**Kick-off: self-docking robot vacuum cleaner**

Our customer is a consumer brand that sells small appliances through supermarkets and catalogues. It wants a battery robot that vacuums by itself and returns to a charging dock, for owners who won't pay for a premium machine. We develop it and have it made under contract, 50,000 sets a year.

**Cost.** Landed cost with dock and adapter: 60 euros at most.

**Use**
- Hard floors and short-pile rugs in homes: dust, crumbs and hair.
- It must pass between chair legs 420 mm apart and under furniture with 115 mm of clearance.
- It drives at 0.2 m/s or more and crosses door strips 4 mm high.
- In a square corner it may leave no more than 30 mm unswept, measured along the diagonal.
- It must not fall down stairs, and must not mark furniture that it touches.
- It holds at least 0.5 L of dust, taken as 0.15 kg. Owners empty it, change the filter and clear hair without tools.

**Power**
- 14.4 V, as in the brand's other cordless cleaners, so that service keeps one voltage.
- 25 W while cleaning, for 0.8 h per charge.
- Full again within 12 h.
- It uses the brand's stock adapter: 24 V, 0.6 A, 5.5 x 2.1 mm plug. The adapter must fit the dock, and also the robot directly.

**Handling**
- Robot and dock together: 3.6 kg at most.
- It is carried by a handle, which must take 35 N.
- The dock stands on the floor against a wall, with no fixing. Bridging any bare contact with a coin must do no harm.

**Standard.** EN 60335-2-2, for indoor use.

Layout, drives, sensors, battery type, materials, processes and suppliers are open. Show me the main alternatives and say plainly where a target is tight.

---

**A round body, and the corner it can't enter**

The robot has to get out of every place it gets into. A D-shaped body would reach corners better, but it sweeps its own corners outward when it turns, and against a wall it would have to back out first. With 60 euros to spend I don't want to pay for a map to plan that. So the body is round, with both drive wheels on its centre line. It turns on the spot and finds its way by bumping, spiralling and following walls.

The 420 mm gap allows a body of 375 mm over the bumper's rubber strip. In a square corner the centre then stands 187.5 x 1.414 = 265 mm from the corner. A side brush of 88 mm radius at (108, 108) reaches 153 + 88 = 241 mm along that diagonal, which leaves 24 mm. There is one brush on each side, so either hand can follow the wall.

Height is a matter of stacking. The battery lies flat from 10 to 39 mm above the floor, the main board is at 57 and the shell's deck at 83. Only the beacon receiver needs to look over everything else, and its cap ends at 102.5 mm.

**Keeping two wheels on the floor**

Fixed axles are cheaper, but where the underside grounds on a rug's edge, a wheel would hang. Each 70 mm wheel therefore sits on an arm that pivots 60 mm ahead of its axle and can drop 22 degrees, or 60 x sin 22° = 22.5 mm. A tension spring pulls with about 15.6 N on a 30 mm horn, so it presses the wheel down with 15.6 x 30 / 60 = 7.8 N. That is deliberately less than the wheel's share of the weight, which I estimate at 13 N. The arm then rests on its upper stop, and the brush height doesn't float with the load. After 20 mm of drop a microswitch stops all motors.

The motor lies on the pivot axis, so its leads hardly move. Three spur stages, 10:62, 12:52 and 16:41, give 68.8:1. From 5,200 rpm that is about 75 rpm at the wheel, or 0.28 m/s. Rated wheel torque is 0.12 N·m, with 0.35 at peak. Take the door strip with the robot's whole 3.4 kg on two wheels: 16.7 N acts at a lever of √(35² − 31²) = 16.2 mm, so each wheel needs 0.27 N·m. The last gear pair then sees at most 0.35 N·m / 16.4 mm = 21 N. Over 5.4 mm of common face at module 0.8 that is about 16 MPa in the nylon pinion's teeth, where moist nylon yields at about 45. The rated torque, which they bear day by day, gives 5.5 MPa.

The side brushes use the same brass pinion and first gear, then a 12:60 stage: 31:1 and about 150 rpm. One gear tool serves four places in each robot. The pinions are bonded to the shafts, because pressing them on would load the motors' bearings.

**From floor to filter**

Suction alone won't lift hair off a rug, so a 47 mm bristle roller turns at 1,100 rpm with its axis 22 mm up. The floor bends its bristles by 1.5 mm. A 12:60 toothed belt drives it, which lets the motor sit in front of the chamber instead of lengthening the roller's line. The belt runs over the length of the roller's bush, so its pull doesn't tip the pulley.

For the fan I weigh two places. Fixed in the body, it needs no moving electrical contact but a second air joint, which can leak. In the drawer with the bin, it needs two sprung contacts for 0.7 A but only one seal, at the bin's mouth. I take the drawer. It slides out at the back, a thumb catch releases its front, and the whole front falls open. The dirt chamber is 68 x 188 x 43 mm, or 0.55 L. The filter lies above it and is reached through the lid.

The fan's 54 mm impeller turns at 12,500 rpm, which is 35.3 m/s at the tip. Half of 1.2 x 35.3² gives some 750 Pa, to be measured.

**Energy and the dock**

A lithium pack would be lighter, but it needs cell protection and costs more to ship. Twelve NiMH AA cells give 14.4 V x 1.5 Ah = 21.6 Wh and weigh 335 g. The cost target decides for them. Of a 0.24 A charging current the electronics take 0.03, so ten hours put in 2.1 Ah, 1.4 times the capacity.

The dock's springs touch two plates under the nose. The caster enters a notch in the dock's foot that leaves it 14.5 mm to each side, and the plates accept 16. Two coded infrared beams overlap only near the centre line and steer the robot in. A resettable 0.35 A fuse feeds the bare springs. A second socket, in the robot's flank, takes the adapter directly.

**Bumps, stairs and lifting**

The bumper slides 4 mm and swings, so a switch closes on the struck side. Its two springs push with about 2 N at rest and 4 N at the end, so they absorb some 0.013 J. The robot carries ½ x 3.4 x 0.28² = 0.13 J. The rubber strip and quick braking must deal with the rest.

Four downward sensors guard the front. The foremost pair looks 155 mm ahead of the axles, 16 mm ahead of the trailing caster's contact. At 0.28 m/s that gives 56 ms to stop.

When the robot is carried, 35 N goes through two 3 mm steel pins, whose ends bear up against the top panel. Each pin sees 17.5 x 26 / 4 = 114 N·mm, or 43 MPa, and even mild steel yields above 200. Six screws pass the load from panel to shell, and eight from shell to chassis.

**Fifty thousand of each**

At this volume nearly every piece is injection moulded. Most walls are 2 to 2.8 mm thick, with mostly 0.6 degrees of draft, and slides form the edges that must stand upright. ABS serves for most covers and housings, PC-ABS for the chassis that carries everything, PC for the bin, acetal and nylon for the moulded gears. The roller's core is sawn from extruded tube, which needs no mould.

Shell and chassis may differ by 0.95 mm over 300 mm, so all eight sockets have 1.2 mm of radial play and only three guide the shell sideways.

Assembly starts with the chassis. Its contacts, sensors and caster go in first, then the brush housing with its belt tightened on the bench, the side gearboxes, the wheel arms under their housings, and the main board. The drawer, built aside, slides in from behind. The top is built aside too. Its leads have enough slack to be plugged in while it is held 130 mm up. Most plugs that would do harm if swapped differ in series or pin count. The rocker's two leads take the middle of a four-pin plug, because a two-pin one would match the two 24 V plugs, and only its red leads would tell it apart. The plugs of fan, roller and side brushes are still alike, with two pins of one series; they need different pin counts or keys before the board is laid out. The battery, roller and brushes go in from below. For cleaning, the roller's guard unclips, and the roller tilts out.

**Against the brief**

- Chair legs, 420 mm: met, 375 mm without the bristles, which reach 392 and bend.
- Furniture, 115 mm: met, 102.5 mm.
- Speed: met, 0.28 m/s.
- Door strip, 4 mm: the rigid underside clears 5 mm and the wheels' peak torque suffices. The tyres need a grip of 0.52, to be tested.
- Corner: met, 24 mm, as long as the strip touches both walls.
- Dust, 0.5 L: the chamber holds 0.55 to the brim, but its inlet flap needs room to open; to be tested.
- Pick-up on floors and rugs: to be tested.
- Emptying, filter and hair without tools: met for bin, filter and roller. The side brushes are held by a screw, so hair wound under their hubs needs a screwdriver: missed there. Their hubs must snap onto the shafts instead; the hold is to be tried on rugs.
- 14.4 V: met.
- 25 W: not shown yet. My estimated currents make 24.6 W, to be measured in the first trials; if they come out higher, the fan must run slower still. Roller 0.5 A, side brushes 0.2, and wheels with electronics 0.3 leave the fan 25 / 14.4 − 1.0 = 0.73 A. At 13,000 rpm it would draw 0.8 and make 26 W. At 12,500 it draws 0.8 x (12.5 / 13)³ = 0.71 A, which costs about 8% of the suction.
- 0.8 h: 21.6 / 24.6 = 0.88 h, with little reserve for ageing cells; to be tested. Once they fall below 91% of their capacity they miss the target, so the pack needs AA cells that hold more, and the charging time must be reckoned anew.
- Charging in 12 h from the stock adapter, at dock or robot: ten hours at full current, but below 16 V the charger halves it; to be tested with a flat pack.
- 3.6 kg: my working mass, with no reserve; to be summed piece by piece from the model before moulds are cut, then weighed.
- Handle, 35 N: the pins hold; the handle itself, the panel and the screws are to be tested.
- Dock unfixed against a wall: it stands on four rubber pads with the wall behind it; to be tested with a robot that arrives askew.
- Bridged contacts: a 0.35 A fuse feeds the dock's springs, but a resettable one trips surely only at about twice its rating, and the adapter is rated at 0.6 A. A smaller one would hardly carry the 0.24 A of charging when warm, so an electronic switch must take its place. The fan's springs lie bare when the drawer is out, and the battery's 3 A fuse alone would let a coin draw too much. An electronic switch on the main board therefore feeds them. It holds the current to 1.2 A and opens if they are bridged. A diode behind each of the two 24 V plugs keeps battery and flank socket from feeding the robot's own charging plates, even if the plugs are swapped. All this is to be tested with EN 60335-2-2.
- EN 60335-2-2 as a whole: open. Heating, blocked motors and battery faults must be worked through and tested before release.
- Stairs: to be tested. Nothing looks down at the rear, so the controller reverses by 50 mm at most. Leaving the dock allows that: its brush hubs reach 153 + 24 = 177 mm from the robot's centre, and the dock's foot begins at 143, or at 136 with the bumper pressed home. They clear it after 177 − 136 = 41 mm at most, and then it can turn.
- Marks on furniture: to be tested.
- 60 euros: not costed. Pieces, moulds, assembly, adapter, freight and duty must be added up before any mould is ordered. The NiMH cells, brushed drive motors, shared gears and lack of mapping serve the target.

**Screwed side brushes and a fixed brush deck**

The model that follows still holds each side brush with a screw. For the snap I have to work out a bead and a groove that a hand can part but a rug can't. That must be settled before the brushes' mould is cut.

The brush deck doesn't float, so deep rugs will load the roller. Its motor stops after 2 s at 0.9 A.

design.py (build123d, millimetres) builds the pieces and their assembly, and ends with product, the parts list, where each made piece names the folder of its shop programs. Its other words: bodies: what moves as one, the first standing still; joins: how the copies of a body hold; joints: a tree, each at 0 in the pose drawn; stops: copies that meet at the end of a range; couples: gears, screws, belts and cables; rolls: how it runs on the floor; springs: their two ends; cables: drawn only; order: each copy with the way it comes from, and how far; show: about six seconds of the product at work; along: threaded on before the wire is fixed; bends: pressed aside as the other moves; limbs: a latch, tab or flap that bends as part of its piece; yearly: how many are made in a year; spec: the ratings, loads, sizes and flows of such a product; drives: what moves each axis; tools: tool points with their payload. Part 1 of 4:

FILE: design.py
"""Self-docking robot vacuum cleaner with its charging dock. x forward, y to its left, z up."""

from functools import cache
from math import acos, asin, atan2, cos, degrees, hypot, pi, radians, sin, sqrt, tan

from build123d import *


# Mouldings and screws
SKIN, WALL, THIN, RIB, DRAFT = 2.8, 2.2, 2.0, 1.4, 0.6
LEAN = tan(radians(DRAFT))
BLEND, RIB_BLEND = 1.1, 0.6  # inside radii of walls and of ribs
SHUT_OFF, BYPASS = 5.0, 3.0  # the lean of a step in the parting line, and of steel that passes through a window
BOSS, PILOT, CLEAR = 6.0, 2.3, 3.2  # 2.9 tapping screws
SMALL_BOSS, SMALL_PILOT, SMALL_CLEAR = 4.8, 1.7, 2.5  # 2.2 tapping screws
BOARD = 1.6
SIDES = (1, -1)  # left, right

# Shell
RADIUS, SKIRT_Z, RIM_Z, CREST_Z, RING_R = 185.0, 22.5, 87.0, 92.0, 159.0
DECK_Z, DECK_TOP, DECK_R, DECK_X = 83.0, 85.0, 176.0, 173.0
SHELL_END, END_SLANT = -6.5, 0.53
DRAWER_HALF = 126.0
DECK_RIBS = (-16.3, 24.7, 66.7)
WALL_END = -132.2  # a land on the inner edges of the drawer's wall
PANEL_ANGLE, PANEL_HALF, PANEL_TOP, PANEL_R, PANEL_T = -125.5, 20.7, 66.4, 175.0, 1.8  # switch recess

# Top panel, lid, handle, button
TOP_R, DISH_R, DISH_Z, BEAD_R, BEAD_Z = 156.5, 138.5, 88.0, 144.0, 90.8
CREASE_X, CREASE_HALF = 34.0, 130.0
SCOOP_X, SCOOP_HALF, SCOOP_LONG, SCOOP_DEEP = 104.0, 27.0, 61.0, 8.5
LID_R, LID_X, LID_GAP, LID_SWING = 135.0, -26.0, 0.5, 95.0
HINGE_Z, HINGE_D, LID_HINGE_X, HANDLE_HINGE_X = 84.5, 3.0, -29.5, 51.0
TAIL_L, TAIL_DEEP, TAIL_Y, LID_PIN = 10.7, 5.25, (125.5, 131.0), (123.7, 16.0)  # the lid's stop and pins
HANDLE_R, HANDLE_W, HANDLE_ARC, HANDLE_TOP = 126.5, 19.0, 64.5, 93.4
HANDLE_END, HANDLE_CORNER = 68.0, 5.0
MAGNET_D, MAGNET_H, LID_MAGNET, HANDLE_MAGNET = 6.0, 3.0, (-60.0, 98.0), (97.0, 81.0)  # they keep lid and handle shut
SCORE_HALF, SCORE_W, SCORE_DEEP = 62.0, 0.8, 0.25  # the fine line through the button, and the seam over the switch plate
HANDLE_Y = round(HANDLE_R * sin(radians(HANDLE_ARC)), 1)
BUTTON_X, BUTTON_L, BUTTON_W, BUTTON_TOP, BUTTON_TRAVEL = 4.0, 48.0, 16.0, 88.8, 0.3
BUTTON_FLAT = 25.2  # the flange's ends keep the gate clear of the guide
BUTTON_BOARD_Z, TACT_H, BUTTON_PLAY = 74.0, 5.0, 0.4  # the play keeps the switch free at any tolerance

# Bumper
BUMPER_R, BUMPER_Z, BUMPER_RIM, BUMPER_IN, BUMPER_CREST = 186.0, 17.5, 87.6, 161.0, 92.6
BUMPER_END, BUMPER_TRAVEL = 0.4, 4.0
BUMPER_FLOAT, BUMPER_YAW, WASHER = 2.0, 0.7, (4.3, 12.0, 1.0)  # its ends float sideways, so that it swings about the front guides
STRIP_Z, STRIP_H, STRIP_T, STRIP_ARC = 27.0, 10.5, 1.6, 88.3
WINDOW_HALF, WINDOW_Z, WINDOW_TOP, REBATE = 122.0, 45.0, 81.0, 2.5
EYE_X, EYE_D, EYE_TOP, EYE_Z, EYE_EAR = 173.0, 18.8, 102.5, 80.0, 15.0
RETURN_X, RETURN_Y, RETURN_Z, RETURN_L = 129.0, 80.0, 81.5, 20.0  # springs
SWITCH_ANGLE, SWITCH_R, SWITCH_Z = 50.0, 173.1, 76.0
WALL_SENSOR_ANGLE, WALL_SENSOR_R, WALL_SENSOR_TURN = 37.0, 164.0, 20.0  # turned toward the flank, so that they see a wall alongside and the window throws their glare aside

# Chassis
FLOOR_Z, FLOOR_TOP, FLOOR_R, FRONT_R, EDGE_R, EDGE_Z = 10.0, 13.5, 166.0, 178.4, 182.4, 22.0
TOWER_Z, FRONT_TOP, COVER_R, COVER_X, COVER_Z = 72.0, 66.0, 164.0, 134.0, 7.5
TOWER_D, TOWER_BORE, TOWER_PLAY = 11.4, 8.0, 1.2  # shell and chassis differ by up to +-0.95 over 300
CELLS_X, CELLS, DOOR_Y = 90.0, (51.0, 87.0, 29.0), 50.5
CELLS_PLUG, PLUG_CUT, PLUG_Z = (71.0, 20.0), (8.0, 14.0), 42.0
MAIN_X, MAIN_SIZE, MAIN_Z = 86.0, (72.0, 124.0), 57.0
SENSOR_SIZE, SENSOR_HOLE, CLIFF_R, CLIFF_Z, CLIFF_ANGLES = (28.0, 11.0), -10.5, 168.0, 22.0, (23.0, 58.5)
SENSOR_LAMP, SENSOR_EYE, SCREENS = -3.7, 3.3, (-7.55, 0.15, 6.55)
PULL_TAB = (18.0, 40.0, 0.3)
CASTER_X, CASTER_D, CASTER_W, TRAIL, CASTER_CUP, CASTER_Z, STEM_Z = 146.0, 26.0, 18.0, 7.0, 23.5, 36.0, 48.0

# Contacts
STRIP = 0.5
PAD_L, PAD_W, PAD_RISE, PAD_HOLE = 14.0, 24.0, 8.5, 11.5  # they meet the springs up to 16 aside; the caster's notch in the dock allows 14.5
CHARGE_AT, FAN_PAD_AT = (154.0, 39.5, 9.5), (-125.0, 72.0, 22.5)
LEAF_W, LEAF_REACH, LEAF_RISE = 8.0, 53.0, 4.7

# Wheel arms; an arm's own x runs from pivot to axle, its z from the motor's wall inboard
WHEEL_D, HUB_D, HUB_COLLAR, WHEEL_W, TRACK = 70.0, 62.0, 6.2, 20.0, 270.0
AXLE_Z, ARM_L, ARM_Y, ARM_R, ARM_DEPTH, DROP = WHEEL_D / 2, 60.0, 120.0, 20.0, 16.0, 22.0
STAGES = [(0.5, 10, 62, 0.4), (0.6, 12, 52, 0.3), (0.8, 16, 41, 0.15)]  # module, pinion, wheel, shift
BRUSH_STAGE = (0.6, 12, 60, 0.3)
GEAR_GATE = 3.8  # a lobe on the hub takes the gate, outside the thrust face
SHAFT_D, JOURNAL_D, HEXAGON, PIN_D, MOTOR_HOLES = 8.0, 7.8, 6.6, 2.0, 17.0
SLEEVE_D, TRUNNION_D, HORN_R, HORN_W = 28.6, 10.0, 30.0, 8.0
WELL_X, WELL_Y, HOOD_Z = (-39.0, 42.0, 81.0), (101.0, 123.0, 148.0), 73.0
ARCH_Y, ARCH_R = 121.5, 28.0  # the wheel arch leaves room for the stretched tyre as the loaded wheel leans in
ANCHOR_X, SPRING_Y, SPRING_D = -30.0, 109.7, 9.0
POST, POST_END, NIB = 6.6, 3.5, (1.8, 2.6, 2.0)  # the spring's posts, with a flat at BOSS / 2 for the hook
DROP_SWITCH = (37.8, 93.8, 61.0)  # behind the horn, which reaches it near the end of the drop

# Side brushes
BRUSH_X, BRUSH_Y, BRUSH_R, GEARBOX_Z, GEARBOX_EAR = 108.0, 108.0, 88.0, 31.0, (19.6, 24.5)
BRUSH_SEAT, BRUSH_ARM, TUFT_Z, TUFT_DIP = 9.0, 24.0, 7.5, 15.0

# Roller
ROLLER_Z, ROLLER_D, ROLLER_HALF, CORE_D = 22.0, 47.0, 75.0, 16.0  # the floor bends its bristles by 1.5
CHAMBER_X, CHAMBER_Y, CHAMBER_TOP = 24.2, 80.0, 50.0
BELT_PITCH, PULLEYS, BELT_SPAN, BELT_RISE, BELT_Y, BELT_W = 1.5, (12, 60), 46.6, 18.0, 87.6, 5.0
BELT_SLOT, BUSH_Y, BUSH, HUB_Y = 1.0, 81.0, (10.0, 14.0, 10.0), 78.5  # the belt runs within the bush's length
MOUTH_HALF, MOUTH_Z, MOUTH_TOP = 64.0, 34.0, 47.0
GUARD_X, GUARD_Z, GUARD_FLAT, GUARD_RAMP = 39.0, 5.0, 29.0, 15.0
HOOK_Y, CLIP_X, CLIP_Y, CLIP_W, CLIP_T, CLIP_TOP, CLIP_BARB = 45.0, (28.0, 35.0), 19.0, 14.0, 1.5, 27.0, 0.7

# Drawer
BIN_X, BIN_HALF, BIN_WALL, BIN_TOP, BIN_LID, PARTITION_X = -27.0, 96.5, 2.4, 68.0, 82.0, -101.0
HATCH_X, HATCH_Z, HATCH_SWING, SILL_Z = -30.4, 24.9, 223.0, 27.6  # the bin door's hinge, in its outer face
CATCH_X, CATCH_ROOT, CATCH_HALF, CATCH_Z, CATCH_LIFT = -36.1, -28.0, 6.0, (71.4, 73.4), 3.5
BAY_X, FLARE = -108.5, (-112.0, -132.0, 9.0)  # the filter bay reaches back over the partition; the drawer's lead-in
DECK_GATE_X = -180.5  # a flat for the gate, 1.2 clear of the rear wall
BIN_EARS_X, WING_X, WING_Y, WING_Z = (-50.0, -122.0), -139.0, 106.0, (33.0, 58.0)
VENTS, VENT_Z, VENT_PITCH, VENT_H, VENT_HALF, VENT_TAIL = 5, 33.0, 7.9, 3.6, 47.0, 60.0
TAB_IN, TAB_HALF, TAB_SPLAY, TAB_LIP, TAB_TRAVEL = 161.4, 27.5, 0.12, 80.0, 2.6
TAB_X, TAB_Y, TAB_HOOK_Y = -171.0, 21.0, 37.0
FILTER_X, FILTER, FILM = -67.0, (46.0, 149.0, 6.0), 0.05
FAN_X, FAN_Z, FAN_R, IMPELLER_D, INLET_D, BLADES = -138.0, 48.0, 33.0, 54.0, 26.0, 7

# Dock
DOCK_X, DOCK_BACK, DOCK_HALF, DOCK_TOP, DOCK_CORNER, BEVEL = 200.0, 232.0, 86.0, 112.0, 42.0, (4.0, 7.5)
FOOT_HALF, FOOT_TOP, FOOT_X = 100.0, 8.0, 143.0
SLOT_Z, SLOT, LAMP_Y, LAMP_D, BEZEL = 96.0, (40.0, 9.0), -35.0, 4.2, (1.5, 1.0)
LEDGE_X, LEDGE_HALF, LEDGE_Z = 188.5, 75.0, (62.0, 82.0)
DOCK_BOARD_X, DOCK_BOARD, DOCK_BOARD_Z, DOCK_JACK = 224.0, (84.0, 28.0), 88.0, (226.5, 30.0)
BEAM_Y, MASK_X, MASK, MASK_BAR = 3.8, 204.2, (26.0, 10.4), 9.2  # the bar cuts each beam off 6 degrees past the centre line


def polar(r, angle, about=(0, 0)):
    return about[0] + r * cos(radians(angle)), about[1] + r * sin(radians(angle))


def both(*spots):
    """Each spot on the left and on the right."""
    return [(x, side * y) for x, y in spots for side in SIDES]


def centres(stage):
    return stage[0] * (stage[1] + stage[2]) / 2


def wall_r(z):
    return RADIUS - (z - SKIRT_Z) * LEAN


def bumper_r(z):
    return BUMPER_R - (z - BUMPER_Z) * LEAN


def bin_inside(z):
    return BIN_HALF - BIN_WALL + (z - SKIRT_Z) * LEAN


# Screw patterns
TOWERS = both((137, 62), (9, 158), (-60, 135), (-108, 110))
CENTRING = [TOWERS[0], TOWERS[3], TOWERS[6]]  # three radial slots centre the shell, however the two mouldings shrink; the other sockets are loose
TOP_SCREWS = both(*[polar(149, a) for a in (38, 71, 124)])
GUIDES = both(*[polar(169, a) for a in (14, 76)])
BUTTON_SCREWS = both((BUTTON_X, 33))
MAIN_SCREWS = both((68, 38), (112, 38))
HOOD_SCREWS = [(-45.5, 112), (82, 130), (72, 94)]
HOUSING_SCREWS = [(31, 0), *both((-22, 87))]
DOOR_SCREWS = both((CELLS_X, DOOR_Y))
COVER_SCREWS = both((127, 30), (50, 145), (-52, 148), (-128, 36))
BIN_SCREWS = both(*[(x, 99) for x in BIN_EARS_X])
FAN_SCREWS = both(*[polar(37.5, a) for a in (55, 110)])
CASE_SCREWS = [(-14, 0), *both((48.3, 16.4))]
PLATE_SCREW, PLATE_EAR_Z = (166.0, -0.7), 30.0
DOCK_SCREWS = [(side * y, z) for y, z in ((70, 15), (62, 88)) for side in SIDES]
DOCK_BOARD_SCREWS = [(side * 20, 84.5) for side in SIDES]
DOCK_PADS = both((222, 82), (178, 22))  # clear of the side brushes, whose tips pass under the foot
GEAR_PINS = [centres(STAGES[0]), centres(STAGES[0]) + centres(STAGES[1])]
GEARBOX_L = centres(STAGES[0]) + centres(BRUSH_STAGE)
GEARBOX_SCREWS = both(*[(BRUSH_X + side * GEARBOX_EAR[1], BRUSH_Y - GEARBOX_L + GEARBOX_EAR[0]) for side in SIDES])
ROLLER_MOTOR = polar(BELT_SPAN, BELT_RISE, (0, ROLLER_Z))
CLIFFS = [Rot(0, 0, side * a) * Pos(CLIFF_R, 0) * Rot(0, 0, side * 90) for a in CLIFF_ANGLES for side in SIDES]
WALL_SENSORS = [Rot(0, 0, side * WALL_SENSOR_ANGLE) * Pos(WALL_SENSOR_R, 0) * Rot(0, 0, side * WALL_SENSOR_TURN) for side in SIDES]
BUMPER_SWITCHES = [Rot(0, 0, side * SWITCH_ANGLE) * Pos(SWITCH_R, 0, SWITCH_Z - 3.2) * Rot(0, 0, -side * 90) * Rot(90 - side * 90, 0, 0) for side in SIDES]
SWITCH_HOLES = [(-4.75, -2.5), (4.75, -2.5)]  # KW12 lever switch
ALONG_X, ALONG_Y = Plane.YZ, Plane.XZ  # sketches in (y, z) pushed along +x, and in (x, z) pushed along -y


# Sketches and drafted features

def discs(d, *spots):
    with BuildSketch() as sketch:
        with Locations(*(spots or [(0, 0)])):
            Circle(d / 2)
    return sketch.sketch


def poly(points, r=0):
    with BuildSketch() as sketch:
        with BuildLine():
            Polyline(*points, close=True)
        make_face()
        if r:
            fillet(sketch.vertices(), r)
    return sketch.sketch


def rect(x0, x1, y0, y1, r=0):
    return poly([(x0, y0), (x1, y0), (x1, y1), (x0, y1)], r)


def rects(length, width, *spots):
    with BuildSketch() as sketch:
        with Locations(*(spots or [(0, 0)])):
            Rectangle(length, width)
    return sketch.sketch


def oval(length, width, at=(0, 0), angle=0):
    with BuildSketch() as sketch:
        with Locations(at):
            SlotOverall(length, width, rotation=angle)
    return sketch.sketch


def hexagon(flats):
    with BuildSketch() as sketch:
        RegularPolygon(flats / 2, 6, major_radius=False)
    return sketch.sketch


def hull(r0, r1, span):
    """Round two circles, one at the origin and one at x = span."""
    a = degrees(acos((r0 - r1) / span))
    with BuildSketch() as sketch:
        with BuildLine():
            ThreePointArc(polar(r0, a), (-r0, 0), polar(r0, -a))
            Line(polar(r0, -a), polar(r1, -a, (span, 0)))
            ThreePointArc(polar(r1, -a, (span, 0)), (span + r1, 0), polar(r1, a, (span, 0)))
            Line(polar(r1, a, (span, 0)), polar(r0, a))
        make_face()
    return sketch.sketch


def mirrored(sketch):
    """A sketch on the left, with its mirror image on the right."""
    return sketch + sketch.mirror(Plane.XZ)


def prisms(sketch, z0, z1, draft=DRAFT, on=Plane.XY):
    """The sketch at z0, pushed to z1 and narrowing by the draft; a negative draft widens."""
    way, solids = on.z_dir * (1 if z1 > z0 else -1), []
    for face in sketch.faces():
        solid = Solid.extrude(on.offset(z0).location * face, way * abs(z1 - z0))
        if draft:
            sides = [f for f in solid.faces() if abs(f.normal_at().dot(way)) < 0.5]
            solid = solid.draft(sides, Plane(on.offset(z0).origin, z_dir=way), draft)
        solids.append(solid)
    return solids


def prism(*args, **words):
    return prisms(*args, **words)[0]


def spun(points, arc=360):
    """A profile of (r, z) turned about z, evenly to both sides of +x."""
    face = Face(Wire.make_polygon([(r, 0, z) for r, z in points]))
    return Solid.revolve(face, arc, Axis.Z).rotate(Axis.Z, -arc / 2 if arc < 360 else 0)


def tapered(first, z0, second, z1, on=Plane.XY):
    return Solid.make_loft([on.offset(z).location * s.faces()[0].outer_wire() for s, z in ((first, z0), (second, z1))], True)


def pad(sketch, z0, z1, draft=DRAFT, on=Plane.XY, within=None):
    solids = prisms(sketch, z0, z1, draft, on)
    add([kept for s in solids for kept in (s & within).solids()] if within else solids)


def pocket(sketch, z0, z1, draft=DRAFT, on=Plane.XY):
    add(prisms(sketch, z0, z1, draft, on), mode=Mode.SUBTRACT)


def holes(d, spots, z0, z1, on=Plane.XY):
    pocket(discs(d, *spots), z0, z1, 0, on)


def cut(*solids):
    add(list(solids), mode=Mode.SUBTRACT)


def keep(solid):
    add(solid, mode=Mode.INTERSECT)


def sector(half, z0, z1, draft):
    """All that lies within an angle to each side of +x."""
    return prism(poly([(0, 0), polar(300, -half), (300, -310), (300, 310), polar(300, half)]), z0, z1, draft)


def inside_corners(part):
    """The edges along which two faces meet in a sharp inside corner."""
    met, corners = {}, []
    for face in part.faces():
        for edge in face.edges():
            normal, other = face.normal_at(edge @ 0.5), met.get(edge)
            if other is not None and normal.cross(other).dot(edge % 0.5) < -0.7:
                corners.append(edge)
            met[edge] = normal
    return corners


def blend(piece, radius, where=lambda p: True, longer=0):
    """Rounds those inside corners of the piece whose middles lie where asked."""
    fillet([edge for edge in inside_corners(piece.part) if where(edge @ 0.5) and edge.length > longer], radius)


def at_level(*levels):
    return lambda p: any(abs(p.Z - z) < 0.01 for z in levels)


def near(spots, reach):
    return lambda p: any(hypot(p.X - x, p.Y - y) < reach for x, y in spots)


def lead_in(d, spots, z, way, size=0.4, on=Plane.XY):
    """A 45 degree mouth on holes that run from z along way."""
    cone = spun([(0, -way), (d / 2 + size, -way), (d / 2 + size, 0), (d / 2 - 0.2, way * (size + 0.2)), (0, way * (size + 0.2))])
    cut(*[on.location * Pos(*spot, z) * cone for spot in spots])


def pilot_hole(d, mouth, floor):
    """A cored hole with a lead-in, d across where the screw grips."""
    r, way = d / 2 + 4 * LEAN, 1 if floor > mouth else -1
    return spun([(0, mouth), (r + 0.3, mouth), (r, mouth + 0.3 * way), (r - abs(floor - mouth) * LEAN, floor), (0, floor)])


def bosses(spots, z0, z1, floor, d=BOSS, pilot=PILOT, on=Plane.XY, within=None):
    """Screw bosses from z0 to their face at z1, cored back to floor."""
    pad(discs(d, *spots), z1, z0, -DRAFT, on, within)
    cut(*[on.location * Pos(*spot) * pilot_hole(pilot, z1, floor) for spot in spots])


def countersinks(spots, z, way, depth, on=Plane.XY):
    """Seats for 2.9 countersunk screws that enter at z along way."""
    cone = spun([(0, 0), (2.86, 0), (2.85, 0.1 * way), (CLEAR / 2 + depth * LEAN, 1.35 * way), (CLEAR / 2, depth * way), (0, depth * way)])
    cut(*[on.location * Pos(*spot, z) * cone for spot in spots])


def spot_of(place, x=0, y=0):
    at = (place * Pos(x, y)).position
    return at.X, at.Y


def teeth(module, count, shift, phase=0):
    """Involute spur teeth, 20 degrees; pinions have a tooth on +x, wheels a gap on -x."""
    pitch, angle = module * count / 2, radians(20)
    base, tip, root = pitch * cos(angle), pitch + module * (1 + shift), pitch - module * (1.25 - shift)
    thick = module * (pi / 2 + 2 * shift * tan(angle) - (0.04 if shift > 0 else 0.14))

    def half(r):
        a = acos(min(base / r, 1))
        return degrees(thick / 2 / pitch + tan(angle) - angle - tan(a) + a)

    low = max(root, base)
    flank = [low, low + 0.45 * (tip - low), tip]
    edges = []
    for k in range(count):
        at, step = phase + k * 360 / count, 360 / count
        rise, fall = [polar(r, at - half(r)) for r in flank], [polar(r, at + half(r)) for r in flank[::-1]]
        gap = [fall[-1], polar(root, at + half(low)), polar(root, at + step - half(low)), polar(low, at + step - half(low))]
        gap = gap if low > root else gap[::3]
        edges += [Edge.make_three_point_arc(*rise), Edge.make_line(rise[-1], fall[0]), Edge.make_three_point_arc(*fall)]
        edges += [Edge.make_line(a, b) for a, b in zip(gap, gap[1:])]
    return Sketch([Face(Wire(edges))])


def pinion_teeth(stage):
    return teeth(stage[0], stage[1], stage[3])


def wheel_teeth(stage):
    return teeth(stage[0], stage[2], -stage[3], 180 + 180 / stage[2])


# Shell, top and bumper

def front_half(end):
    """All that lies ahead of the slanted joint between shell and bumper."""
    edge = [(end + (RADIUS - y) * END_SLANT, y) for y in (200, 152)]
    return poly([*edge, *[(x, -y) for x, y in edge[::-1]], (210, -200), (210, 200)])


def tab_outline(gap=0.0):
    return poly([(-r, side * (TAB_HALF + gap + (r - TAB_IN) * TAB_SPLAY)) for r, side in ((150, 1), (200, 1), (200, -1), (150, -1))])


def shell_notches():
    """The openings in the skirt for the drawer and the switch plate."""
    plate = Rot(0, 0, PANEL_ANGLE) * rect(178, 260, -PANEL_HALF - 0.5, PANEL_HALF + 0.5)
    return [prism(rect(-260, -120, -DRAWER_HALF - 0.6, DRAWER_HALF + 0.6), SKIRT_Z, DECK_Z), prism(plate, SKIRT_Z, PANEL_TOP)]


def under_ring():
    return spun([(RING_R + 1.9, DECK_Z - 1), (RING_R + 2.03, CREST_Z + 2), (200, CREST_Z + 2), (200, DECK_Z - 1)])


def lid_arm_plan(more=0.0):
    """The lid's two arms: a tail ahead of the hinge, and a gusset along the rim behind it."""
    (inner, outer), tip = TAIL_Y, LID_HINGE_X + TAIL_L
    with BuildSketch() as sketch:
        add(poly([(tip, inner), (tip, outer), (-31, outer), (-35, 129.7), (-80, 104.5), (-80, 102.3), (-36, inner)]))
        if more:
            offset(amount=more, kind=Kind.INTERSECTION)
    return mirrored(sketch.sketch)


PANEL_MAGNET_Z = DISH_Z - THIN - MAGNET_H - 0.1
LID_MAGNET_Z = DISH_Z - THIN - 2 * MAGNET_H - 0.3
LID_STOP_X, LID_CUP_Z = LID_HINGE_X - TAIL_DEEP + 0.05, HINGE_Z - TAIL_DEEP - 0.6


def lid_cups():
    """The rooms of the gussets, open at the front."""
    front = prism(rect(-200, LID_STOP_X + 0.1, -200, 200), LID_CUP_Z, DECK_TOP, -BYPASS)
    return [cup & front for cup in prisms(lid_arm_plan(1.6), DECK_TOP, LID_CUP_Z)]


def make_shell():
    inner = wall_r(DECK_Z) - SKIN
    with BuildPart() as shell:
        add(spun([(RING_R - 0.1, DECK_Z), (RING_R, CREST_Z), (RING_R + 2, CREST_Z), (wall_r(RIM_Z), RIM_Z), (RADIUS, SKIRT_Z), (RADIUS - SKIN, SKIRT_Z), (inner, DECK_Z)]))
        groove = spun([(RING_R, DECK_Z), (RING_R, CREST_Z - 1.8), (inner - 0.03, RIM_Z - 1.7), (inner, DECK_Z)]) & under_ring()
        cut(groove - prism(front_half(SHELL_END - 2.6), DECK_Z - 1, CREST_Z + 1))
        pocket(front_half(SHELL_END), CREST_Z + 1, SKIRT_Z - 1)
        cut(prism(tab_outline(0.4), DECK_Z - 1, CREST_Z + 1) & under_ring())
        opening, plate = shell_notches()
        cut(opening, plate)
        add(Rot(0, 0, PANEL_ANGLE) * prism(rects(2, SCORE_W, (wall_r(PANEL_TOP) + 1 - SCORE_DEEP / 2, 0)), PANEL_TOP - 1, CREST_Z, -DRAFT), mode=Mode.SUBTRACT)
        # deck under the top panel and the bumper
        pad(discs(2 * RING_R + 2) + (discs(2 * DECK_R) & front_half(SHELL_END - 1) & rects(2 * DECK_X, 400)), DECK_Z, DECK_TOP, 0)
        blend(shell, 1.0, lambda p: p.Z > DECK_Z + 1, longer=100)
        hatch = (rect(-150, LID_X, -88, 88) & discs(2 * DISH_R)) + rect(LID_X - 9, LID_X + 2, -133.5, 133.5)
        pocket(hatch + rect(SCOOP_X - 27, SCOOP_X + 27, -60, 60, 22) + oval(58, 26, (BUTTON_X, 0), 90) + rect(158.5, 180, -21, 21), DECK_Z, DECK_TOP, 0)
        holes(BOSS + 0.4, TOP_SCREWS, DECK_Z, DECK_TOP)
        # the bumper's front guides bear on the outer flanks of their slots; the rear ones float in windows
        for (x, y), inward, outward in ((GUIDES[0], 1.2, 0.2), (GUIDES[2], BUMPER_FLOAT, BUMPER_FLOAT)):
            r = BOSS / 2
            pocket(mirrored(rect(x - r - BUMPER_TRAVEL - 0.05, x + r + 0.05, y - r - inward, y + r + outward, r)), DECK_Z, DECK_TOP, 0)
        # cups of the magnets
        pad(discs(MAGNET_D + 8.6, LID_MAGNET), DECK_Z, LID_MAGNET_Z + 1)
        for spot, z in ((LID_MAGNET, LID_MAGNET_Z), (HANDLE_MAGNET, PANEL_MAGNET_Z)):
            pad(discs(MAGNET_D + 3.6, spot), DECK_Z, z - 1.8)
            holes(MAGNET_D + 0.1, [spot], DECK_TOP, z)
        holes(MAGNET_D + 5, [LID_MAGNET], DECK_TOP, LID_MAGNET_Z + MAGNET_H - 0.1)
        # hinge troughs and the cups under the handle's ends
        floor = HINGE_Z - 6.05
        pad(mirrored(rect(LID_HINGE_X - 3.6, LID_HINGE_X + 3.6, 133.5, 142)), DECK_Z, DECK_Z - THIN, 0)
        pad(mirrored(rect(38, 60, HANDLE_Y - 13, HANDLE_Y + 13, 3)), DECK_Z, floor - THIN)
        pad(mirrored(rect(HANDLE_HINGE_X - 3.6, HANDLE_HINGE_X + 3.6, HANDLE_Y - 17.2, HANDLE_Y + 17.2)), DECK_Z, DECK_Z - THIN, 0)
        pocket(mirrored(rect(40, 58, HANDLE_Y - 11, HANDLE_Y + 11, 1)), DECK_TOP, floor)
        pad(rects(11, RIB, *both((53.5, HANDLE_Y - 3.4), (53.5, HANDLE_Y + 3.4))), floor - 1, DECK_TOP)  # cheeks beside the knuckles
        # cups under the lid's gussets, whose front faces stop its tails
        pad(lid_arm_plan(3.6) & rect(-200, LID_STOP_X - 0.5, -200, 200), DECK_Z, LID_CUP_Z - THIN)
        pad(mirrored(rect(LID_STOP_X - 2.8, LID_STOP_X, 122, 135)), DECK_Z, HINGE_Z - TAIL_L)
        pad(mirrored(rect(LID_STOP_X - 1, -16, 133.6, 135.6)), DECK_Z, LID_CUP_Z - 2.5)
        cut(*lid_cups())
        pocket(mirrored(rect(LID_X, LID_HINGE_X + TAIL_L + 0.6, TAIL_Y[0] - 0.6, TAIL_Y[1] + 0.6)), DECK_Z, DECK_TOP, 0)
        rim = DISH_Z - THIN - 0.1  # the troughs' walls reach up to the top panel
        pad(rects(7.2, 8.5, *both((LID_HINGE_X, 137.75))) + rects(7.2, 6, *both(*[(HANDLE_HINGE_X, HANDLE_Y + side * 14.2) for side in SIDES])), DECK_TOP, rim, 0)
        troughs = rects(HINGE_D + 0.2, 7, *both((LID_HINGE_X, 136.5))) + rects(HINGE_D + 0.15, 30.4, *both((HANDLE_HINGE_X, HANDLE_Y)))
        pocket(troughs, rim, HINGE_Z - HINGE_D / 2, 0)
        # pockets of the bumper's springs
        pad(mirrored(rect(RETURN_X - 2, RETURN_X + RETURN_L + 4.5, RETURN_Y - 5.4, RETURN_Y + 5.4, 1.5)), DECK_Z, RETURN_Z - 5.1)
        pocket(mirrored(rect(RETURN_X - 0.04, RETURN_X + RETURN_L + 2.5, RETURN_Y - 3.4, RETURN_Y + 3.4)), DECK_TOP, RETURN_Z - 3.1)
        # guides over the drawer, and stiffeners
        pad(mirrored(rect(-125, -44, 90.2, 92)), DECK_Z, BIN_TOP + THIN + 0.3)
        rear, middle, front = DECK_RIBS
        pad(rects(RIB, 300, (rear, 0), (middle, 0)) + rects(RIB, 290, (front, 0)), DECK_Z, DECK_Z - 4)
        # slots and light screens for the wall sensors
        for place, side in zip(WALL_SENSORS, SIDES):
            pad(place * rects(10, 1.3, *[(BOARD + 5.2, side * u) for u in SCREENS]), DECK_Z, DECK_Z - SENSOR_SIZE[1])
            pad(place * rects(5.2, 3.4, *both((BOARD / 2, SENSOR_SIZE[0] / 2 + 0.5))), DECK_Z, DECK_Z - 9)
            pocket(place * rect(-0.03, BOARD + 0.03, -SENSOR_SIZE[0] / 2 - 0.05, SENSOR_SIZE[0] / 2 + 0.05), DECK_Z, DECK_Z - 10, -DRAFT)
        bosses(TOWERS, DECK_Z, TOWER_Z, DECK_Z)
        bosses(BUTTON_SCREWS, DECK_Z, BUTTON_BOARD_Z, DECK_Z + 0.5, SMALL_BOSS, SMALL_PILOT)
        bosses([spot_of(p, *h) for p in BUMPER_SWITCHES for h in SWITCH_HOLES], DECK_Z, SWITCH_Z, DECK_Z + 0.5, SMALL_BOSS, SMALL_PILOT)
        blend(shell, RIB_BLEND, at_level(DECK_Z, LID_CUP_Z, floor, RETURN_Z - 3.1), longer=15)
        pad(Sketch([rect(a, b, y - RIB / 2, y + RIB / 2) for x, y in BUTTON_SCREWS for a, b in ((rear, x - 1.8), (x + 1.8, middle))]), DECK_Z, DECK_Z - 3)  # ties of the button's bosses
    return shell.part


def lid_outline(gap=0.0):
    return discs(2 * (LID_R + gap)) & rect(-200, LID_X + gap, -200, 200)


def spindle(more=0.0):
    """The finger recess under the handle: an arc turned about an axis above the panel."""
    across, along = [(half ** 2 + SCOOP_DEEP ** 2) / (2 * SCOOP_DEEP) for half in (SCOOP_HALF, SCOOP_LONG)]
    half = SCOOP_LONG + 14
    ends = across - along + sqrt((along + more) ** 2 - half ** 2)
    a, b = (0, -half, ends), (0, half, ends)
    outline = Wire([Edge.make_three_point_arc(a, (0, 0, across + more), b), *Wire.make_polygon([b, (0, half, 0), (0, -half, 0), a], False).edges()])
    return Pos(SCOOP_X, 0, DISH_Z - SCOOP_DEEP + across) * Solid.revolve(Face(outline), 360, Axis.Y)


def make_top_panel():
    under = DISH_Z - THIN
    with BuildPart() as panel:
        add(spun([(0, DISH_Z), (DISH_R, DISH_Z), (BEAD_R, BEAD_Z), (TOP_R - 2, BEAD_Z - 0.3), (TOP_R - 0.1, BEAD_Z - 1.4), (TOP_R, DECK_TOP),
                  (TOP_R - 1.9, DECK_TOP), (TOP_R - 2, BEAD_Z - 2.3), (BEAD_R + 0.5, BEAD_Z - 2), (DISH_R + 0.5, under), (0, under)]))
        pocket(rect(TOP_R - 0.15, 200, -20, 20), DECK_TOP, BEAD_Z, 0)  # flat for the gate
        add(spindle(THIN) & prism(rects(400, 400), 60, under + 1, 0))
        cut(spindle())
        ridge = [(CREASE_X + x, y) for x, y in ((0, CREASE_HALF), (-3.5, CREASE_HALF - 25), (-3.5, 25 - CREASE_HALF), (0, -CREASE_HALF), (3.5, 25 - CREASE_HALF), (3.5, CREASE_HALF - 25))]
        add(prism(poly([(CREASE_X - 3.5, DISH_Z), (CREASE_X + 3.5, DISH_Z), (CREASE_X + 0.6, DISH_Z + 1.2), (CREASE_X - 0.6, DISH_Z + 1.2)]), -CREASE_HALF, CREASE_HALF, 0, ALONG_Y)
            & prism(poly(ridge), DISH_Z, DISH_Z + 2, 20))
        pocket(lid_outline(LID_GAP), under - 1, DISH_Z + 1, 0)
        edge = LID_X + LID_GAP  # relief for the lid's swing
        pocket(poly([(edge - 1, under), (edge + 1.1, under), (edge, DISH_Z - 0.4), (edge - 1, DISH_Z - 0.4)]), -133, 133, 0, ALONG_Y)
        pocket(mirrored(rect(40.7, 56, HANDLE_Y - 11.4, HANDLE_Y + 10.9, 1.5)), under - 1, DISH_Z + 1, 0)  # the handle's ends dip here
        pocket(rects(SCORE_W, 2 * SCORE_HALF, (BUTTON_X, 0)), DISH_Z, DISH_Z - SCORE_DEEP, 30)
        pad(oval(BUTTON_L + 7.6, BUTTON_W + 7.6, (BUTTON_X, 0), 90), under, under - 3, 0)  # the button's guide
        pocket(oval(BUTTON_L + 4.4, BUTTON_W + 4.4, (BUTTON_X, 0), 90), under, under - 3, 0)
        pocket(oval(BUTTON_L + 1.6, BUTTON_W + 1.6, (BUTTON_X, 0), 90), under, DISH_Z, 0)
        pad(rects(3.6, 3, *both((LID_HINGE_X, 138))), under + 0.05, DISH_Z - 0.5, 0)  # caps over the lid's pins
        bosses(TOP_SCREWS, BEAD_Z - 1.5, DECK_Z + 0.1, BEAD_Z - 1.2)
        pad(rects(9, RIB, *TOP_SCREWS) - discs(4, *TOP_SCREWS), DECK_TOP, BEAD_Z - 1.6, -DRAFT)
    return panel.part


def lid_pin_holes():
    left = prism(discs(HINGE_D - 0.04, (0, HINGE_Z)), -LID_PIN[0], -200, 0, ALONG_Y)
    return [Pos(LID_HINGE_X, 0) * Rot(0, 0, angle) * left for angle in (0, 180)]


def make_lid():
    under = DISH_Z - THIN
    with BuildPart() as lid:
        pad(lid_outline() - (rect(-140, -130, -22, 22) - discs(2 * LID_R - 2.4)), under, DISH_Z, 0)  # with a nail slot at the tail
        pad((discs(2 * LID_R - 3) - discs(2 * LID_R - 3 - 2 * RIB)) & rect(-200, LID_X - 11, -200, 200), under, DECK_TOP, 0)
        pad(rects(80, 1.2, *both((-80, 30))) + rects(1.2, 170, (-60, 0), (-82, 0), (-100, 0)), under, under - 3)  # ribs
        pad(discs(MAGNET_D + 2.8, LID_MAGNET) - discs(MAGNET_D + 0.1, LID_MAGNET), under, under - MAGNET_H, 0)
        # arms and hubs; the tails' lower faces stand upright at the stop
        low, tip = HINGE_Z - TAIL_DEEP, LID_HINGE_X + TAIL_L
        profile = poly([(-81, under), (-81, under - 1.4), (-42, low), (LID_HINGE_X, low), (tip + 0.1, low + TAIL_L * tan(radians(LID_SWING - 90))), (tip + 0.1, under - 0.2), (LID_X, under - 0.2), (LID_X, under)])
        pad(lid_arm_plan(), under, low - 1, within=prism(profile, -140, 140, 0, ALONG_Y))
        hub = discs(6.8, (LID_HINGE_X, HINGE_Z)) + rect(LID_HINGE_X - 3.4, LID_HINGE_X + 3.4, HINGE_Z, under)
        pad(lid_outline() & mirrored(rect(-40, 0, LID_PIN[0] - 1.5, 140)), under + 1, low, 0, within=prism(hub, -140, 140, 0, ALONG_Y))
        cut(*lid_pin_holes())
    return lid.part


def handle_outline(inset=0.0):
    with BuildSketch() as sketch:
        with BuildLine():
            inner, outer = [CenterArc((0, 0), HANDLE_R + side * HANDLE_W / 2, -HANDLE_END, 2 * HANDLE_END) for side in (-1, 1)]
            Line(inner @ 0, outer @ 0)
            Line(inner @ 1, outer @ 1)
        make_face()
        fillet(sketch.vertices(), HANDLE_CORNER)
        if inset:
            offset(amount=-inset)
    return sketch.sketch


def make_handle():
    with BuildPart() as handle:
        pad(handle_outline(), DISH_Z, HANDLE_TOP, 3)
        fillet(handle.edges().group_by(Axis.Z)[-1], 1.0)
        pocket(handle_outline(WALL), DISH_Z, HANDLE_TOP - WALL, 3)
        pad(discs(MAGNET_D + 2.8, HANDLE_MAGNET) - discs(MAGNET_D + 0.1, HANDLE_MAGNET), HANDLE_TOP - WALL, HANDLE_TOP - WALL - MAGNET_H, 0)
        for angle in range(-48, 49, 16):  # ribs
            pad(Rot(0, 0, angle) * rects(HANDLE_W - 3, 1.2, (HANDLE_R, 0)), HANDLE_TOP - WALL + 0.2, DISH_Z + 0.6, 0)
        for side in SIDES:  # knuckles
            profile = poly([(HANDLE_HINGE_X - 3.5, HINGE_Z), (HANDLE_HINGE_X + 3.5, HINGE_Z), (HANDLE_HINGE_X + 3.6, HANDLE_TOP - 1), (HANDLE_HINGE_X - 3.6, HANDLE_TOP - 1)])
            add(prism(profile + discs(7, (HANDLE_HINGE_X, HINGE_Z)), -side * HANDLE_Y - 3, -side * HANDLE_Y + 3, 0, ALONG_Y)
                & prism(rects(20, 5, (HANDLE_HINGE_X, side * HANDLE_Y)), HANDLE_TOP, HINGE_Z - 4))
        pad(rects(3, 4.6, *both((HANDLE_HINGE_X - 3.4, HANDLE_Y))), HANDLE_TOP - 1.5, DISH_Z)
        holes(HINGE_D + 0.15, [(HANDLE_HINGE_X, HINGE_Z)], -140, 140, ALONG_Y)
    return handle.part


def make_button():
    flange = DISH_Z - THIN - BUTTON_PLAY
    with BuildPart() as button:
        pad(oval(BUTTON_L, BUTTON_W, angle=90), flange, BUTTON_TOP, 2)
        fillet(button.edges().group_by(Axis.Z)[-1], 0.6)
        pad(oval(BUTTON_L + 4, BUTTON_W + 4, angle=90) & rects(40, 2 * BUTTON_FLAT), flange, flange - 1.5, 0)
        pocket(oval(BUTTON_L - 3, BUTTON_W - 3, angle=90), flange - 1.5, BUTTON_TOP - 1.6, 2)
        pad(rects(6, 1.3) + rects(1.3, 6), BUTTON_TOP - 1.6, BUTTON_BOARD_Z + TACT_H)  # stem
    return button.part


def bumper_room(inset):
    """All that lies within the bumper's wall and flange, inset from their outside."""
    return spun([(0, 0), (bumper_r(0) - inset, 0), (bumper_r(BUMPER_RIM - 0.85 * inset) - inset, BUMPER_RIM - 0.85 * inset), (BUMPER_IN - 1, BUMPER_CREST + 0.2 - inset), (0, BUMPER_CREST + 0.2 - inset)])


def window_outline(more):
    return rect(-WINDOW_HALF - more, WINDOW_HALF + more, WINDOW_Z - more, WINDOW_TOP + more, 4 + more)


def window_opening():
    through = prism(window_outline(0), 120, 260, 0, ALONG_X) - bumper_room(WALL + 0.6)
    return through + (prism(window_outline(REBATE), 120, 260, 0, ALONG_X) - bumper_room(1.1))


def make_bumper():
    skin = bumper_room(1.0)
    with BuildPart() as bumper:
        add(spun([(BUMPER_R, BUMPER_Z), (bumper_r(BUMPER_RIM), BUMPER_RIM), (BUMPER_IN, BUMPER_CREST), (BUMPER_IN, BUMPER_CREST - WALL),
                  (bumper_r(BUMPER_RIM - 1.8) - WALL, BUMPER_RIM - 1.8), (BUMPER_R - WALL, BUMPER_Z)], 200))
        blend(bumper, BLEND)
        keep(prism(front_half(BUMPER_END - 0.8), BUMPER_Z - 1, BUMPER_CREST + 1))
        cut(window_opening())
        add(prism(discs(EYE_D + 3.6, (EYE_X, 0)), BUMPER_RIM - 1, BUMPER_CREST + 0.4) - skin)  # the receiver's collar
        holes(EYE_D + 0.3, [(EYE_X, 0)], EYE_Z, EYE_TOP)
        # guide bosses with their skids, the springs' tabs and the receiver's bosses
        bosses(GUIDES, BUMPER_CREST, DECK_Z - 0.2, BUMPER_RIM + 2.3, within=skin)
        pad(rects(RIB, 12, *GUIDES[:2]) + rects(18, RIB, *GUIDES[2:]) - discs(4, *GUIDES), DECK_TOP + 0.05, BUMPER_CREST, -DRAFT, within=skin)
        pad(rects(THIN, 6, *both((RETURN_X + RETURN_L + THIN / 2 + 0.03, RETURN_Y))), RETURN_Z - 2.5, BUMPER_CREST, -DRAFT, within=skin)
        pad(rects(8, RIB, *both((RETURN_X + RETURN_L - 3.5, RETURN_Y))), DECK_TOP + 0.2, BUMPER_CREST, -DRAFT, within=skin)
        bosses(both((EYE_X, EYE_EAR)), BUMPER_CREST, EYE_Z + THIN, BUMPER_RIM + 1.3, SMALL_BOSS, SMALL_PILOT, within=skin)
    return bumper.part


def make_bumper_window():
    with BuildPart() as window:  # passes infrared only
        add(spun([(bumper_r(z) + r, z) for r, z in ((-1.1, 30), (0.5, 30), (0.5, 86), (-1.1, 86))], 120))
        keep(prism(window_outline(REBATE - 0.2), 120, 200, 0, ALONG_X))
    return window.part


def make_buffer_strip():
    low, high = STRIP_Z, STRIP_Z + STRIP_H
    with BuildPart() as strip:
        add(spun([(bumper_r(low), low), (bumper_r(low) + STRIP_T, low + 0.8), (bumper_r(high) + STRIP_T, high - 0.8), (bumper_r(high), high)], 200))
        keep(sector(STRIP_ARC, low, high, SHUT_OFF))  # its ends lean with the parting line
    return strip.part


def make_receiver_cap():
    r = EYE_D / 2
    cone, lens = r - 3.2, EYE_TOP - 8
    with BuildPart() as cap:  # the 45 degree cone in its solid top turns the light down by total reflection, and a lens gathers it
        with BuildSketch(Plane.XZ):
            with BuildLine():
                Polyline((r - 2.2, lens + 2.4), (r - 1.9, EYE_Z), (r, EYE_Z), (r - 0.25, EYE_TOP - 0.8), (r - 1, EYE_TOP), (cone, EYE_TOP), (0.5, EYE_TOP - cone + 0.5), (0, EYE_TOP - cone + 0.5), (0, lens))
                TangentArc((0, lens), (r - 2.2, lens + 2.4), tangent=(1, 0))
            make_face()
        revolve(axis=Axis.Z)
        pad(oval(2 * EYE_EAR + 7, 7, angle=90) - discs(EYE_D - 2), EYE_Z, EYE_Z + THIN, 0)
        holes(SMALL_CLEAR, both((0, EYE_EAR)), EYE_Z, EYE_Z + THIN)
    return cap.part


ROCKER_AT, JACK_AT = (9.2, 44.5), (-10.0, 44.5)
ROCKER_CUT, JACK_CUT = (13.0, 19.2), (8.8, 13.8)  # KCD1 rocker; snap-in 5.5 x 2.1 socket


def make_switch_plate():
    """Its own x points out of the robot."""
    back = PANEL_R - PANEL_T
    with BuildPart() as plate:
        add(tapered(rect(0.4 - PANEL_HALF, PANEL_HALF - 0.4, PLATE_EAR_Z, PANEL_TOP - 0.8), back, rect(-PANEL_HALF, PANEL_HALF, SKIRT_Z - 0.2, PANEL_TOP - 0.1), RADIUS, ALONG_X))
        cut(tapered(rect(2 - PANEL_HALF, PANEL_HALF - 2, PLATE_EAR_Z + 1.1, PANEL_TOP - 2.4), PANEL_R, rect(1.2 - PANEL_HALF, PANEL_HALF - 1.2, SKIRT_Z + 1.2, PANEL_TOP - 1.3), RADIUS, ALONG_X))
        keep(spun([(0, SKIRT_Z), (RADIUS, SKIRT_Z), (wall_r(RIM_Z), RIM_Z), (0, RIM_Z)]))
        blend(plate, 0.8)
        pocket(rects(*ROCKER_CUT, ROCKER_AT) + rects(*JACK_CUT, JACK_AT), back, PANEL_R, 0, ALONG_X)
        x, y = PLATE_SCREW  # forked ear
        pad(rect(y - 9.5, y + 9.5, PLATE_EAR_Z - 0.04, PLATE_EAR_Z + THIN + 0.06), back, x - 4, DRAFT, ALONG_X)
        pocket(oval(10 + CLEAR, CLEAR, (x - 5, y)), PLATE_EAR_Z - 1, PLATE_EAR_Z + THIN + 1, 0)
    return plate.part


def wing_face(z):
    """The rear face of the bin's wings, which the rear wall is screwed to."""
    return WING_X + (BIN_TOP - z) * LEAN


def make_rear_wall():
    top, skin = DECK_Z - 0.3, spun([(0, 0), (wall_r(0) - 1, 0), (wall_r(100) - 1, 100), (0, 100)])
    with BuildPart() as wall:
        add(Rot(0, 0, 180) * spun([(RADIUS, SKIRT_Z), (wall_r(top), top), (wall_r(top) - SKIN, top), (RADIUS - SKIN, SKIRT_Z)], 100))
        keep(prism(rect(-200, WALL_END, -DRAWER_HALF - 0.2, DRAWER_HALF + 0.2), SKIRT_Z, top))
        rows = [(0, VENT_Z + k * VENT_PITCH) for k in range(VENTS)]
        pocket(Sketch([oval(2 * VENT_HALF, VENT_H, row) for row in rows]), -RADIUS, -160, DRAFT, ALONG_X)
        tails = prisms(Sketch([oval(2 * VENT_TAIL, VENT_H - 1.2, row) for row in rows]), -RADIUS, -160, DRAFT, ALONG_X)
        cut(*[tail - skin for tail in tails])
        for z in WING_Z:
            bosses([(side * WING_Y, z) for side in SIDES], -156, wing_face(z) - 0.02, -147.5, on=ALONG_X, within=skin)
    return wall.part


def make_latch_tab():
    outer = wall_r(RIM_Z) + 1.9
    skin = spun([(0, 0), (outer - 1, 0), (outer - 1, RIM_Z - 0.7), (TAB_IN - 1, CREST_Z - 0.7), (0, CREST_Z - 0.7)])
    ring = discs(2 * (wall_r(DECK_Z) - SKIN - 0.3)) - discs(2 * TAB_IN + 1)
    with BuildPart() as tab:
        add(Rot(0, 0, 180) * spun([(TAB_IN, CREST_Z - 1.7), (TAB_IN, CREST_Z + 0.1), (outer - 1, RIM_Z + 0.4), (outer, RIM_Z - 0.6), (outer + 0.1, TAB_LIP), (outer - 1.4, TAB_LIP), (outer - 1.5, RIM_Z - 1.3)], 30))
        # cheeks, hooks, posts and spring seat
        pad((tab_outline(1) - tab_outline(-1.7)) & ring, TAB_LIP, CREST_Z, -DRAFT, within=skin)
        keep(prism(tab_outline(), TAB_LIP, CREST_Z + 1))
        pad(mirrored(rect(-190, -169, TAB_HALF + 1.5, TAB_HOOK_Y + 1)) & ring, TAB_LIP, TAB_LIP + THIN, 0)
        for side in SIDES:
            pad(poly([(-177.2, TAB_LIP + 1), (-177.15, DECK_TOP), (-175.8, DECK_TOP), (-169.5, TAB_LIP + THIN), (-169.5, TAB_LIP + 1)]), side * (TAB_HOOK_Y - 1), side * (TAB_HOOK_Y + 1), 0, ALONG_Y)
        posts = both((TAB_X, TAB_Y))
        bosses(posts, CREST_Z, BIN_TOP, RIM_Z + 1, within=skin)
        pad(rects(9, RIB, *posts) - discs(4, *posts), TAB_LIP, CREST_Z, -DRAFT, within=skin)
        pad(rects(9, RIB, (TAB_X, 0)) + rects(RIB, 9, (TAB_X, 0)), DECK_TOP, CREST_Z, -DRAFT, within=skin)
        pad(rects(4.6, RIB - 0.1, (TAB_X, 0)) + rects(RIB - 0.1, 4.6, (TAB_X, 0)), DECK_TOP, DECK_TOP - 3, 0)
    return tab.part


# Dock

def dock_outline(inset, low=-10.0):
    half, top, r = DOCK_HALF - inset, DOCK_TOP - inset, DOCK_CORNER - inset
    with BuildSketch() as sketch:
        with BuildLine():
            Polyline((-half, top - r), (-half, low), (half, low), (half, top - r))
            RadiusArc((half, top - r), (half - r, top), -r)
            Line((half - r, top), (r - half, top))
            RadiusArc((r - half, top), (-half, top - r), -r)
        make_face()
    return sketch.sketch

def dock_body(inset):
    """The dock's tower with its bevel and bowed ledge, inset from the outside."""
    edge, shrink = DOCK_X + BEVEL[0] + inset / 2, (DOCK_BACK - DOCK_X - BEVEL[0] - inset / 2) * tan(radians(1))
    bevel = degrees(atan2(BEVEL[1], BEVEL[0] - inset / 2) if not inset else atan2(BEVEL[1] - inset / 2, BEVEL[0] - inset / 2))
    ledge, rise = rect(inset - LEDGE_HALF, LEDGE_HALF - inset, LEDGE_Z[0] + inset, LEDGE_Z[1] - inset), DOCK_X - LEDGE_X - 1.5
    radius = (LEDGE_HALF ** 2 + rise ** 2) / (2 * rise)
    bow = prism(discs(2 * (radius - inset), (LEDGE_X + radius, 0)), 0, DOCK_TOP, 0)
    return (prism(dock_outline(inset), DOCK_BACK, edge, 1, ALONG_X) + prism(dock_outline(inset + shrink, shrink - 10), edge, DOCK_X + inset, bevel, ALONG_X)
            + (prism(ledge, DOCK_X + inset, LEDGE_X - 1, 10, ALONG_X) & bow))


def dock_jack_notch():
    x, z = DOCK_JACK
    return prism(rect(DOCK_HALF - 6, DOCK_HALF + 60, z - JACK_CUT[1] / 2 - 0.1, z + JACK_CUT[1] / 2 + 0.1), DOCK_BACK, x - JACK_CUT[0] / 2, DRAFT, ALONG_X)


def dock_slot(more):
    return rect(-SLOT[0] / 2 - more, SLOT[0] / 2 + more, SLOT_Z - SLOT[1] / 2 - more, SLOT_Z + SLOT[1] / 2 + more, 3 + more)


def make_dock_front():
    face = DOCK_X + WALL
    with BuildPart() as front:
        add(dock_body(0))
        cut(dock_body(WALL))
        pocket(rect(-100, 100, -20, FOOT_TOP), DOCK_X + 1, DOCK_BACK + 1, -DRAFT, ALONG_X)
        pocket(rect(-100, 100, -20, FOOT_TOP), DOCK_X + 1, DOCK_X - 1, 0, ALONG_X)
        blend(front, 0.9)
        cut(dock_jack_notch())
        rim, proud = BEZEL
        pad(dock_slot(rim) + discs(LAMP_D + 2 * rim, (LAMP_Y, SLOT_Z)), DOCK_X, DOCK_X - proud, 20, ALONG_X)  # bezels
        pocket(dock_slot(0) + discs(LAMP_D + 0.2, (LAMP_Y, SLOT_Z)), DOCK_X - proud, face, 2, ALONG_X)
        bosses(DOCK_SCREWS[:2], face - 0.5, DOCK_BACK - 5, face + 1, on=ALONG_X)
        bosses(DOCK_SCREWS[2:], face - 0.5, DOCK_BACK - 3, face + 2, on=ALONG_X)
        bosses(DOCK_BOARD_SCREWS, face - 0.5, DOCK_BOARD_X - THIN, face, on=ALONG_X)
        blend(front, RIB_BLEND, lambda p: any(BOSS / 2 < hypot(p.Y - y, p.Z - z) < BOSS for y, z in DOCK_SCREWS + DOCK_BOARD_SCREWS))
    return front.part


def make_dock_back():
    with BuildPart() as back:
        pad(dock_outline(0, FOOT_TOP), DOCK_BACK, DOCK_BACK + SKIN, 0, ALONG_X)
        lip = dock_outline(WALL + 0.3, FOOT_TOP + 1) - dock_outline(WALL + 0.3 + RIB) - rects(20, 20, (DOCK_HALF, DOCK_JACK[1]))
        pad(lip + rects(RIB, 92, (-28, 58), (28, 58)) + rects(150, RIB, (0, 50)), DOCK_BACK, DOCK_BACK - 2.5, 0, ALONG_X)
        pad(discs(BOSS + 1, *DOCK_SCREWS), DOCK_BACK, DOCK_BACK - 3, 0, ALONG_X)
        countersinks(DOCK_SCREWS, DOCK_BACK + SKIN, -1, SKIN + 3, ALONG_X)
    return back.part


def make_dock_window():
    face = DOCK_X + WALL
    with BuildPart() as window:  # with the lamp's light pipe
        pad(rect(LAMP_Y - 5, SLOT[0] / 2 + 4, SLOT_Z - 7, SLOT_Z + 6.5, 2), face, face + 1.5, 0, ALONG_X)
        pad(dock_slot(-0.3) + discs(LAMP_D - 0.3, (LAMP_Y, SLOT_Z)), face, face - 0.8, 0, ALONG_X)
        pad(discs(LAMP_D - 0.3, (LAMP_Y, SLOT_Z)), face + 1.5, face + 10, DRAFT, ALONG_X)
    return window.part


def make_beam_mask():
    """Two dark cells, one for each lamp: the left code shines to the left, the right to the right, and both only along the centre line."""
    (wide, high), wall, (y, z) = MASK, 1.5, DOCK_BOARD_SCREWS[0]
    cells = lambda inner, outer, half: rects(outer - inner, 2 * half, *[(side * (inner + outer) / 2, SLOT_Z) for side in SIDES])
    with BuildPart() as mask:
        pad(rects(wide, high, (0, SLOT_Z)), DOCK_BOARD_X, MASK_X, DRAFT, ALONG_X)
        for side in SIDES:
            pad(oval(22, 8, (side * (y - 4.2), z + 5.6), -side * 53), DOCK_BOARD_X, DOCK_BOARD_X - THIN, 0, ALONG_X)
        pocket(cells(0.6, wide / 2 - wall, high / 2 - wall), DOCK_BOARD_X, MASK_X + wall, DRAFT, ALONG_X)
        blend(mask, wall / 2, lambda p: p.X < DOCK_BOARD_X - THIN - 1)
        pocket(cells(MASK_BAR / 2, wide / 2 - wall - 0.5, high / 2 - wall - 0.5), MASK_X + 2 * wall, MASK_X, 0, ALONG_X)
        holes(CLEAR, DOCK_BOARD_SCREWS, DOCK_BOARD_X, DOCK_BOARD_X - THIN, ALONG_X)
    return mask.part


def foot_outline(inset):
    points = [(260, FOOT_HALF), (184, FOOT_HALF), (FOOT_X, 50)]
    with BuildSketch() as sketch:
        add(poly([*points, *[(x, -y) for x, y in points[::-1]]]))
        fillet(sketch.vertices().group_by(Axis.X)[1], 40)
        fillet(sketch.vertices().group_by(Axis.X)[0], 12)
        if inset:
            offset(amount=-inset, kind=Kind.INTERSECTION)
    return sketch.sketch


DOCK_WIRE_HOLE = (207.5, 22.0)


def dock_slots():
    """The rooms of the contact springs, open at the front for their turned-down tips."""
    return prisms(rects(62, LEAF_W + 1, *both((CHARGE_AT[0] + 17, CHARGE_AT[1]))), FOOT_TOP + 1, 3)


def make_dock_foot():
    low, skin, end, (x, y, z) = 0.6, FOOT_TOP - THIN, DOCK_BACK + SKIN, CHARGE_AT
    notch = lambda r: oval(60 + 2 * r, 2 * r, (CASTER_X - 30, 0))
    tails = both((x + LEAF_REACH, y))
    with BuildPart() as foot:
        add(prism(foot_outline(0), low, FOOT_TOP, 30) & prism(rect(0, end, -120, 120) - notch(CASTER_CUP), low, FOOT_TOP, 1))
        cut(prism(foot_outline(2.3), low, skin, 30) & prism(rect(0, end - THIN, -120, 120) - notch(CASTER_CUP + THIN), low, skin, 1))
        blend(foot, THIN / 2)
        # ribs, pad seats, spring bosses and lugs
        pad(rects(RIB, 186, (212.5, 0)) + rects(56, RIB, (204, 0)) + rects(44, RIB, *both((210, 70))), skin, low + 0.6)
        pad(discs(11, *DOCK_PADS) - discs(7.6, *DOCK_PADS), skin, 3, 0)
        cut(*dock_slots())
        pad(discs(SMALL_BOSS, *tails), FOOT_TOP, FOOT_TOP + 5)
        bosses(tails, skin + 0.5, z - LEAF_RISE + STRIP, FOOT_TOP + 3.9, SMALL_BOSS, SMALL_PILOT)
        holes(5, both(DOCK_WIRE_HOLE), skin, FOOT_TOP)
        across, height = DOCK_SCREWS[0]
        pad(rects(THIN + 0.12, 10, *both((DOCK_BACK - 4, across))), FOOT_TOP - 1, height + 5)
        holes(CLEAR, DOCK_SCREWS[:2], DOCK_BACK - 6, DOCK_BACK - 2, ALONG_X)
    return foot.part


# Chassis and what it carries

def well_outline(more=0.0):
    (rear, step, front), (inner, middle, outer) = WELL_X, WELL_Y
    return poly([(rear - more, inner - more), (front + more, inner - more), (front + more, middle + more), (step + more, middle + more), (step + more, outer + more), (rear - more, outer + more)])


def saddles(side=1):
    """The rooms of an arm's two journals."""
    return [prism(discs(d + 0.3, (ARM_L, AXLE_Z)), -side * (y - 1.5), -side * (y + 1.5 + THIN), 0, ALONG_Y) for d, y in ((TRUNNION_D, WELL_Y[0] - THIN), (SLEEVE_D, WELL_Y[1]))]


def roller_seats():
    """The rooms of the pulley's bearing and of the idler block."""
    bush = prism(discs(BUSH[1] + 2 * WALL + 0.3, (0, ROLLER_Z)), -CHAMBER_Y + 1, -CHAMBER_Y - 3.5, 0, ALONG_Y)
    return bush, prism(rect(-7.1, 7.1, FLOOR_Z, ROLLER_Z + 7), CHAMBER_Y - 1, CHAMBER_Y + 3.5, 0, ALONG_Y)


def chassis_room(inset=1.2):
    """All that lies above the middle of the floor and its bevel."""
    return spun([(0, FLOOR_Z + inset), (FLOOR_R - inset / 3, FLOOR_Z + inset), (EDGE_R - inset, EDGE_Z - 0.8), (EDGE_R - inset, 100), (0, 100)])
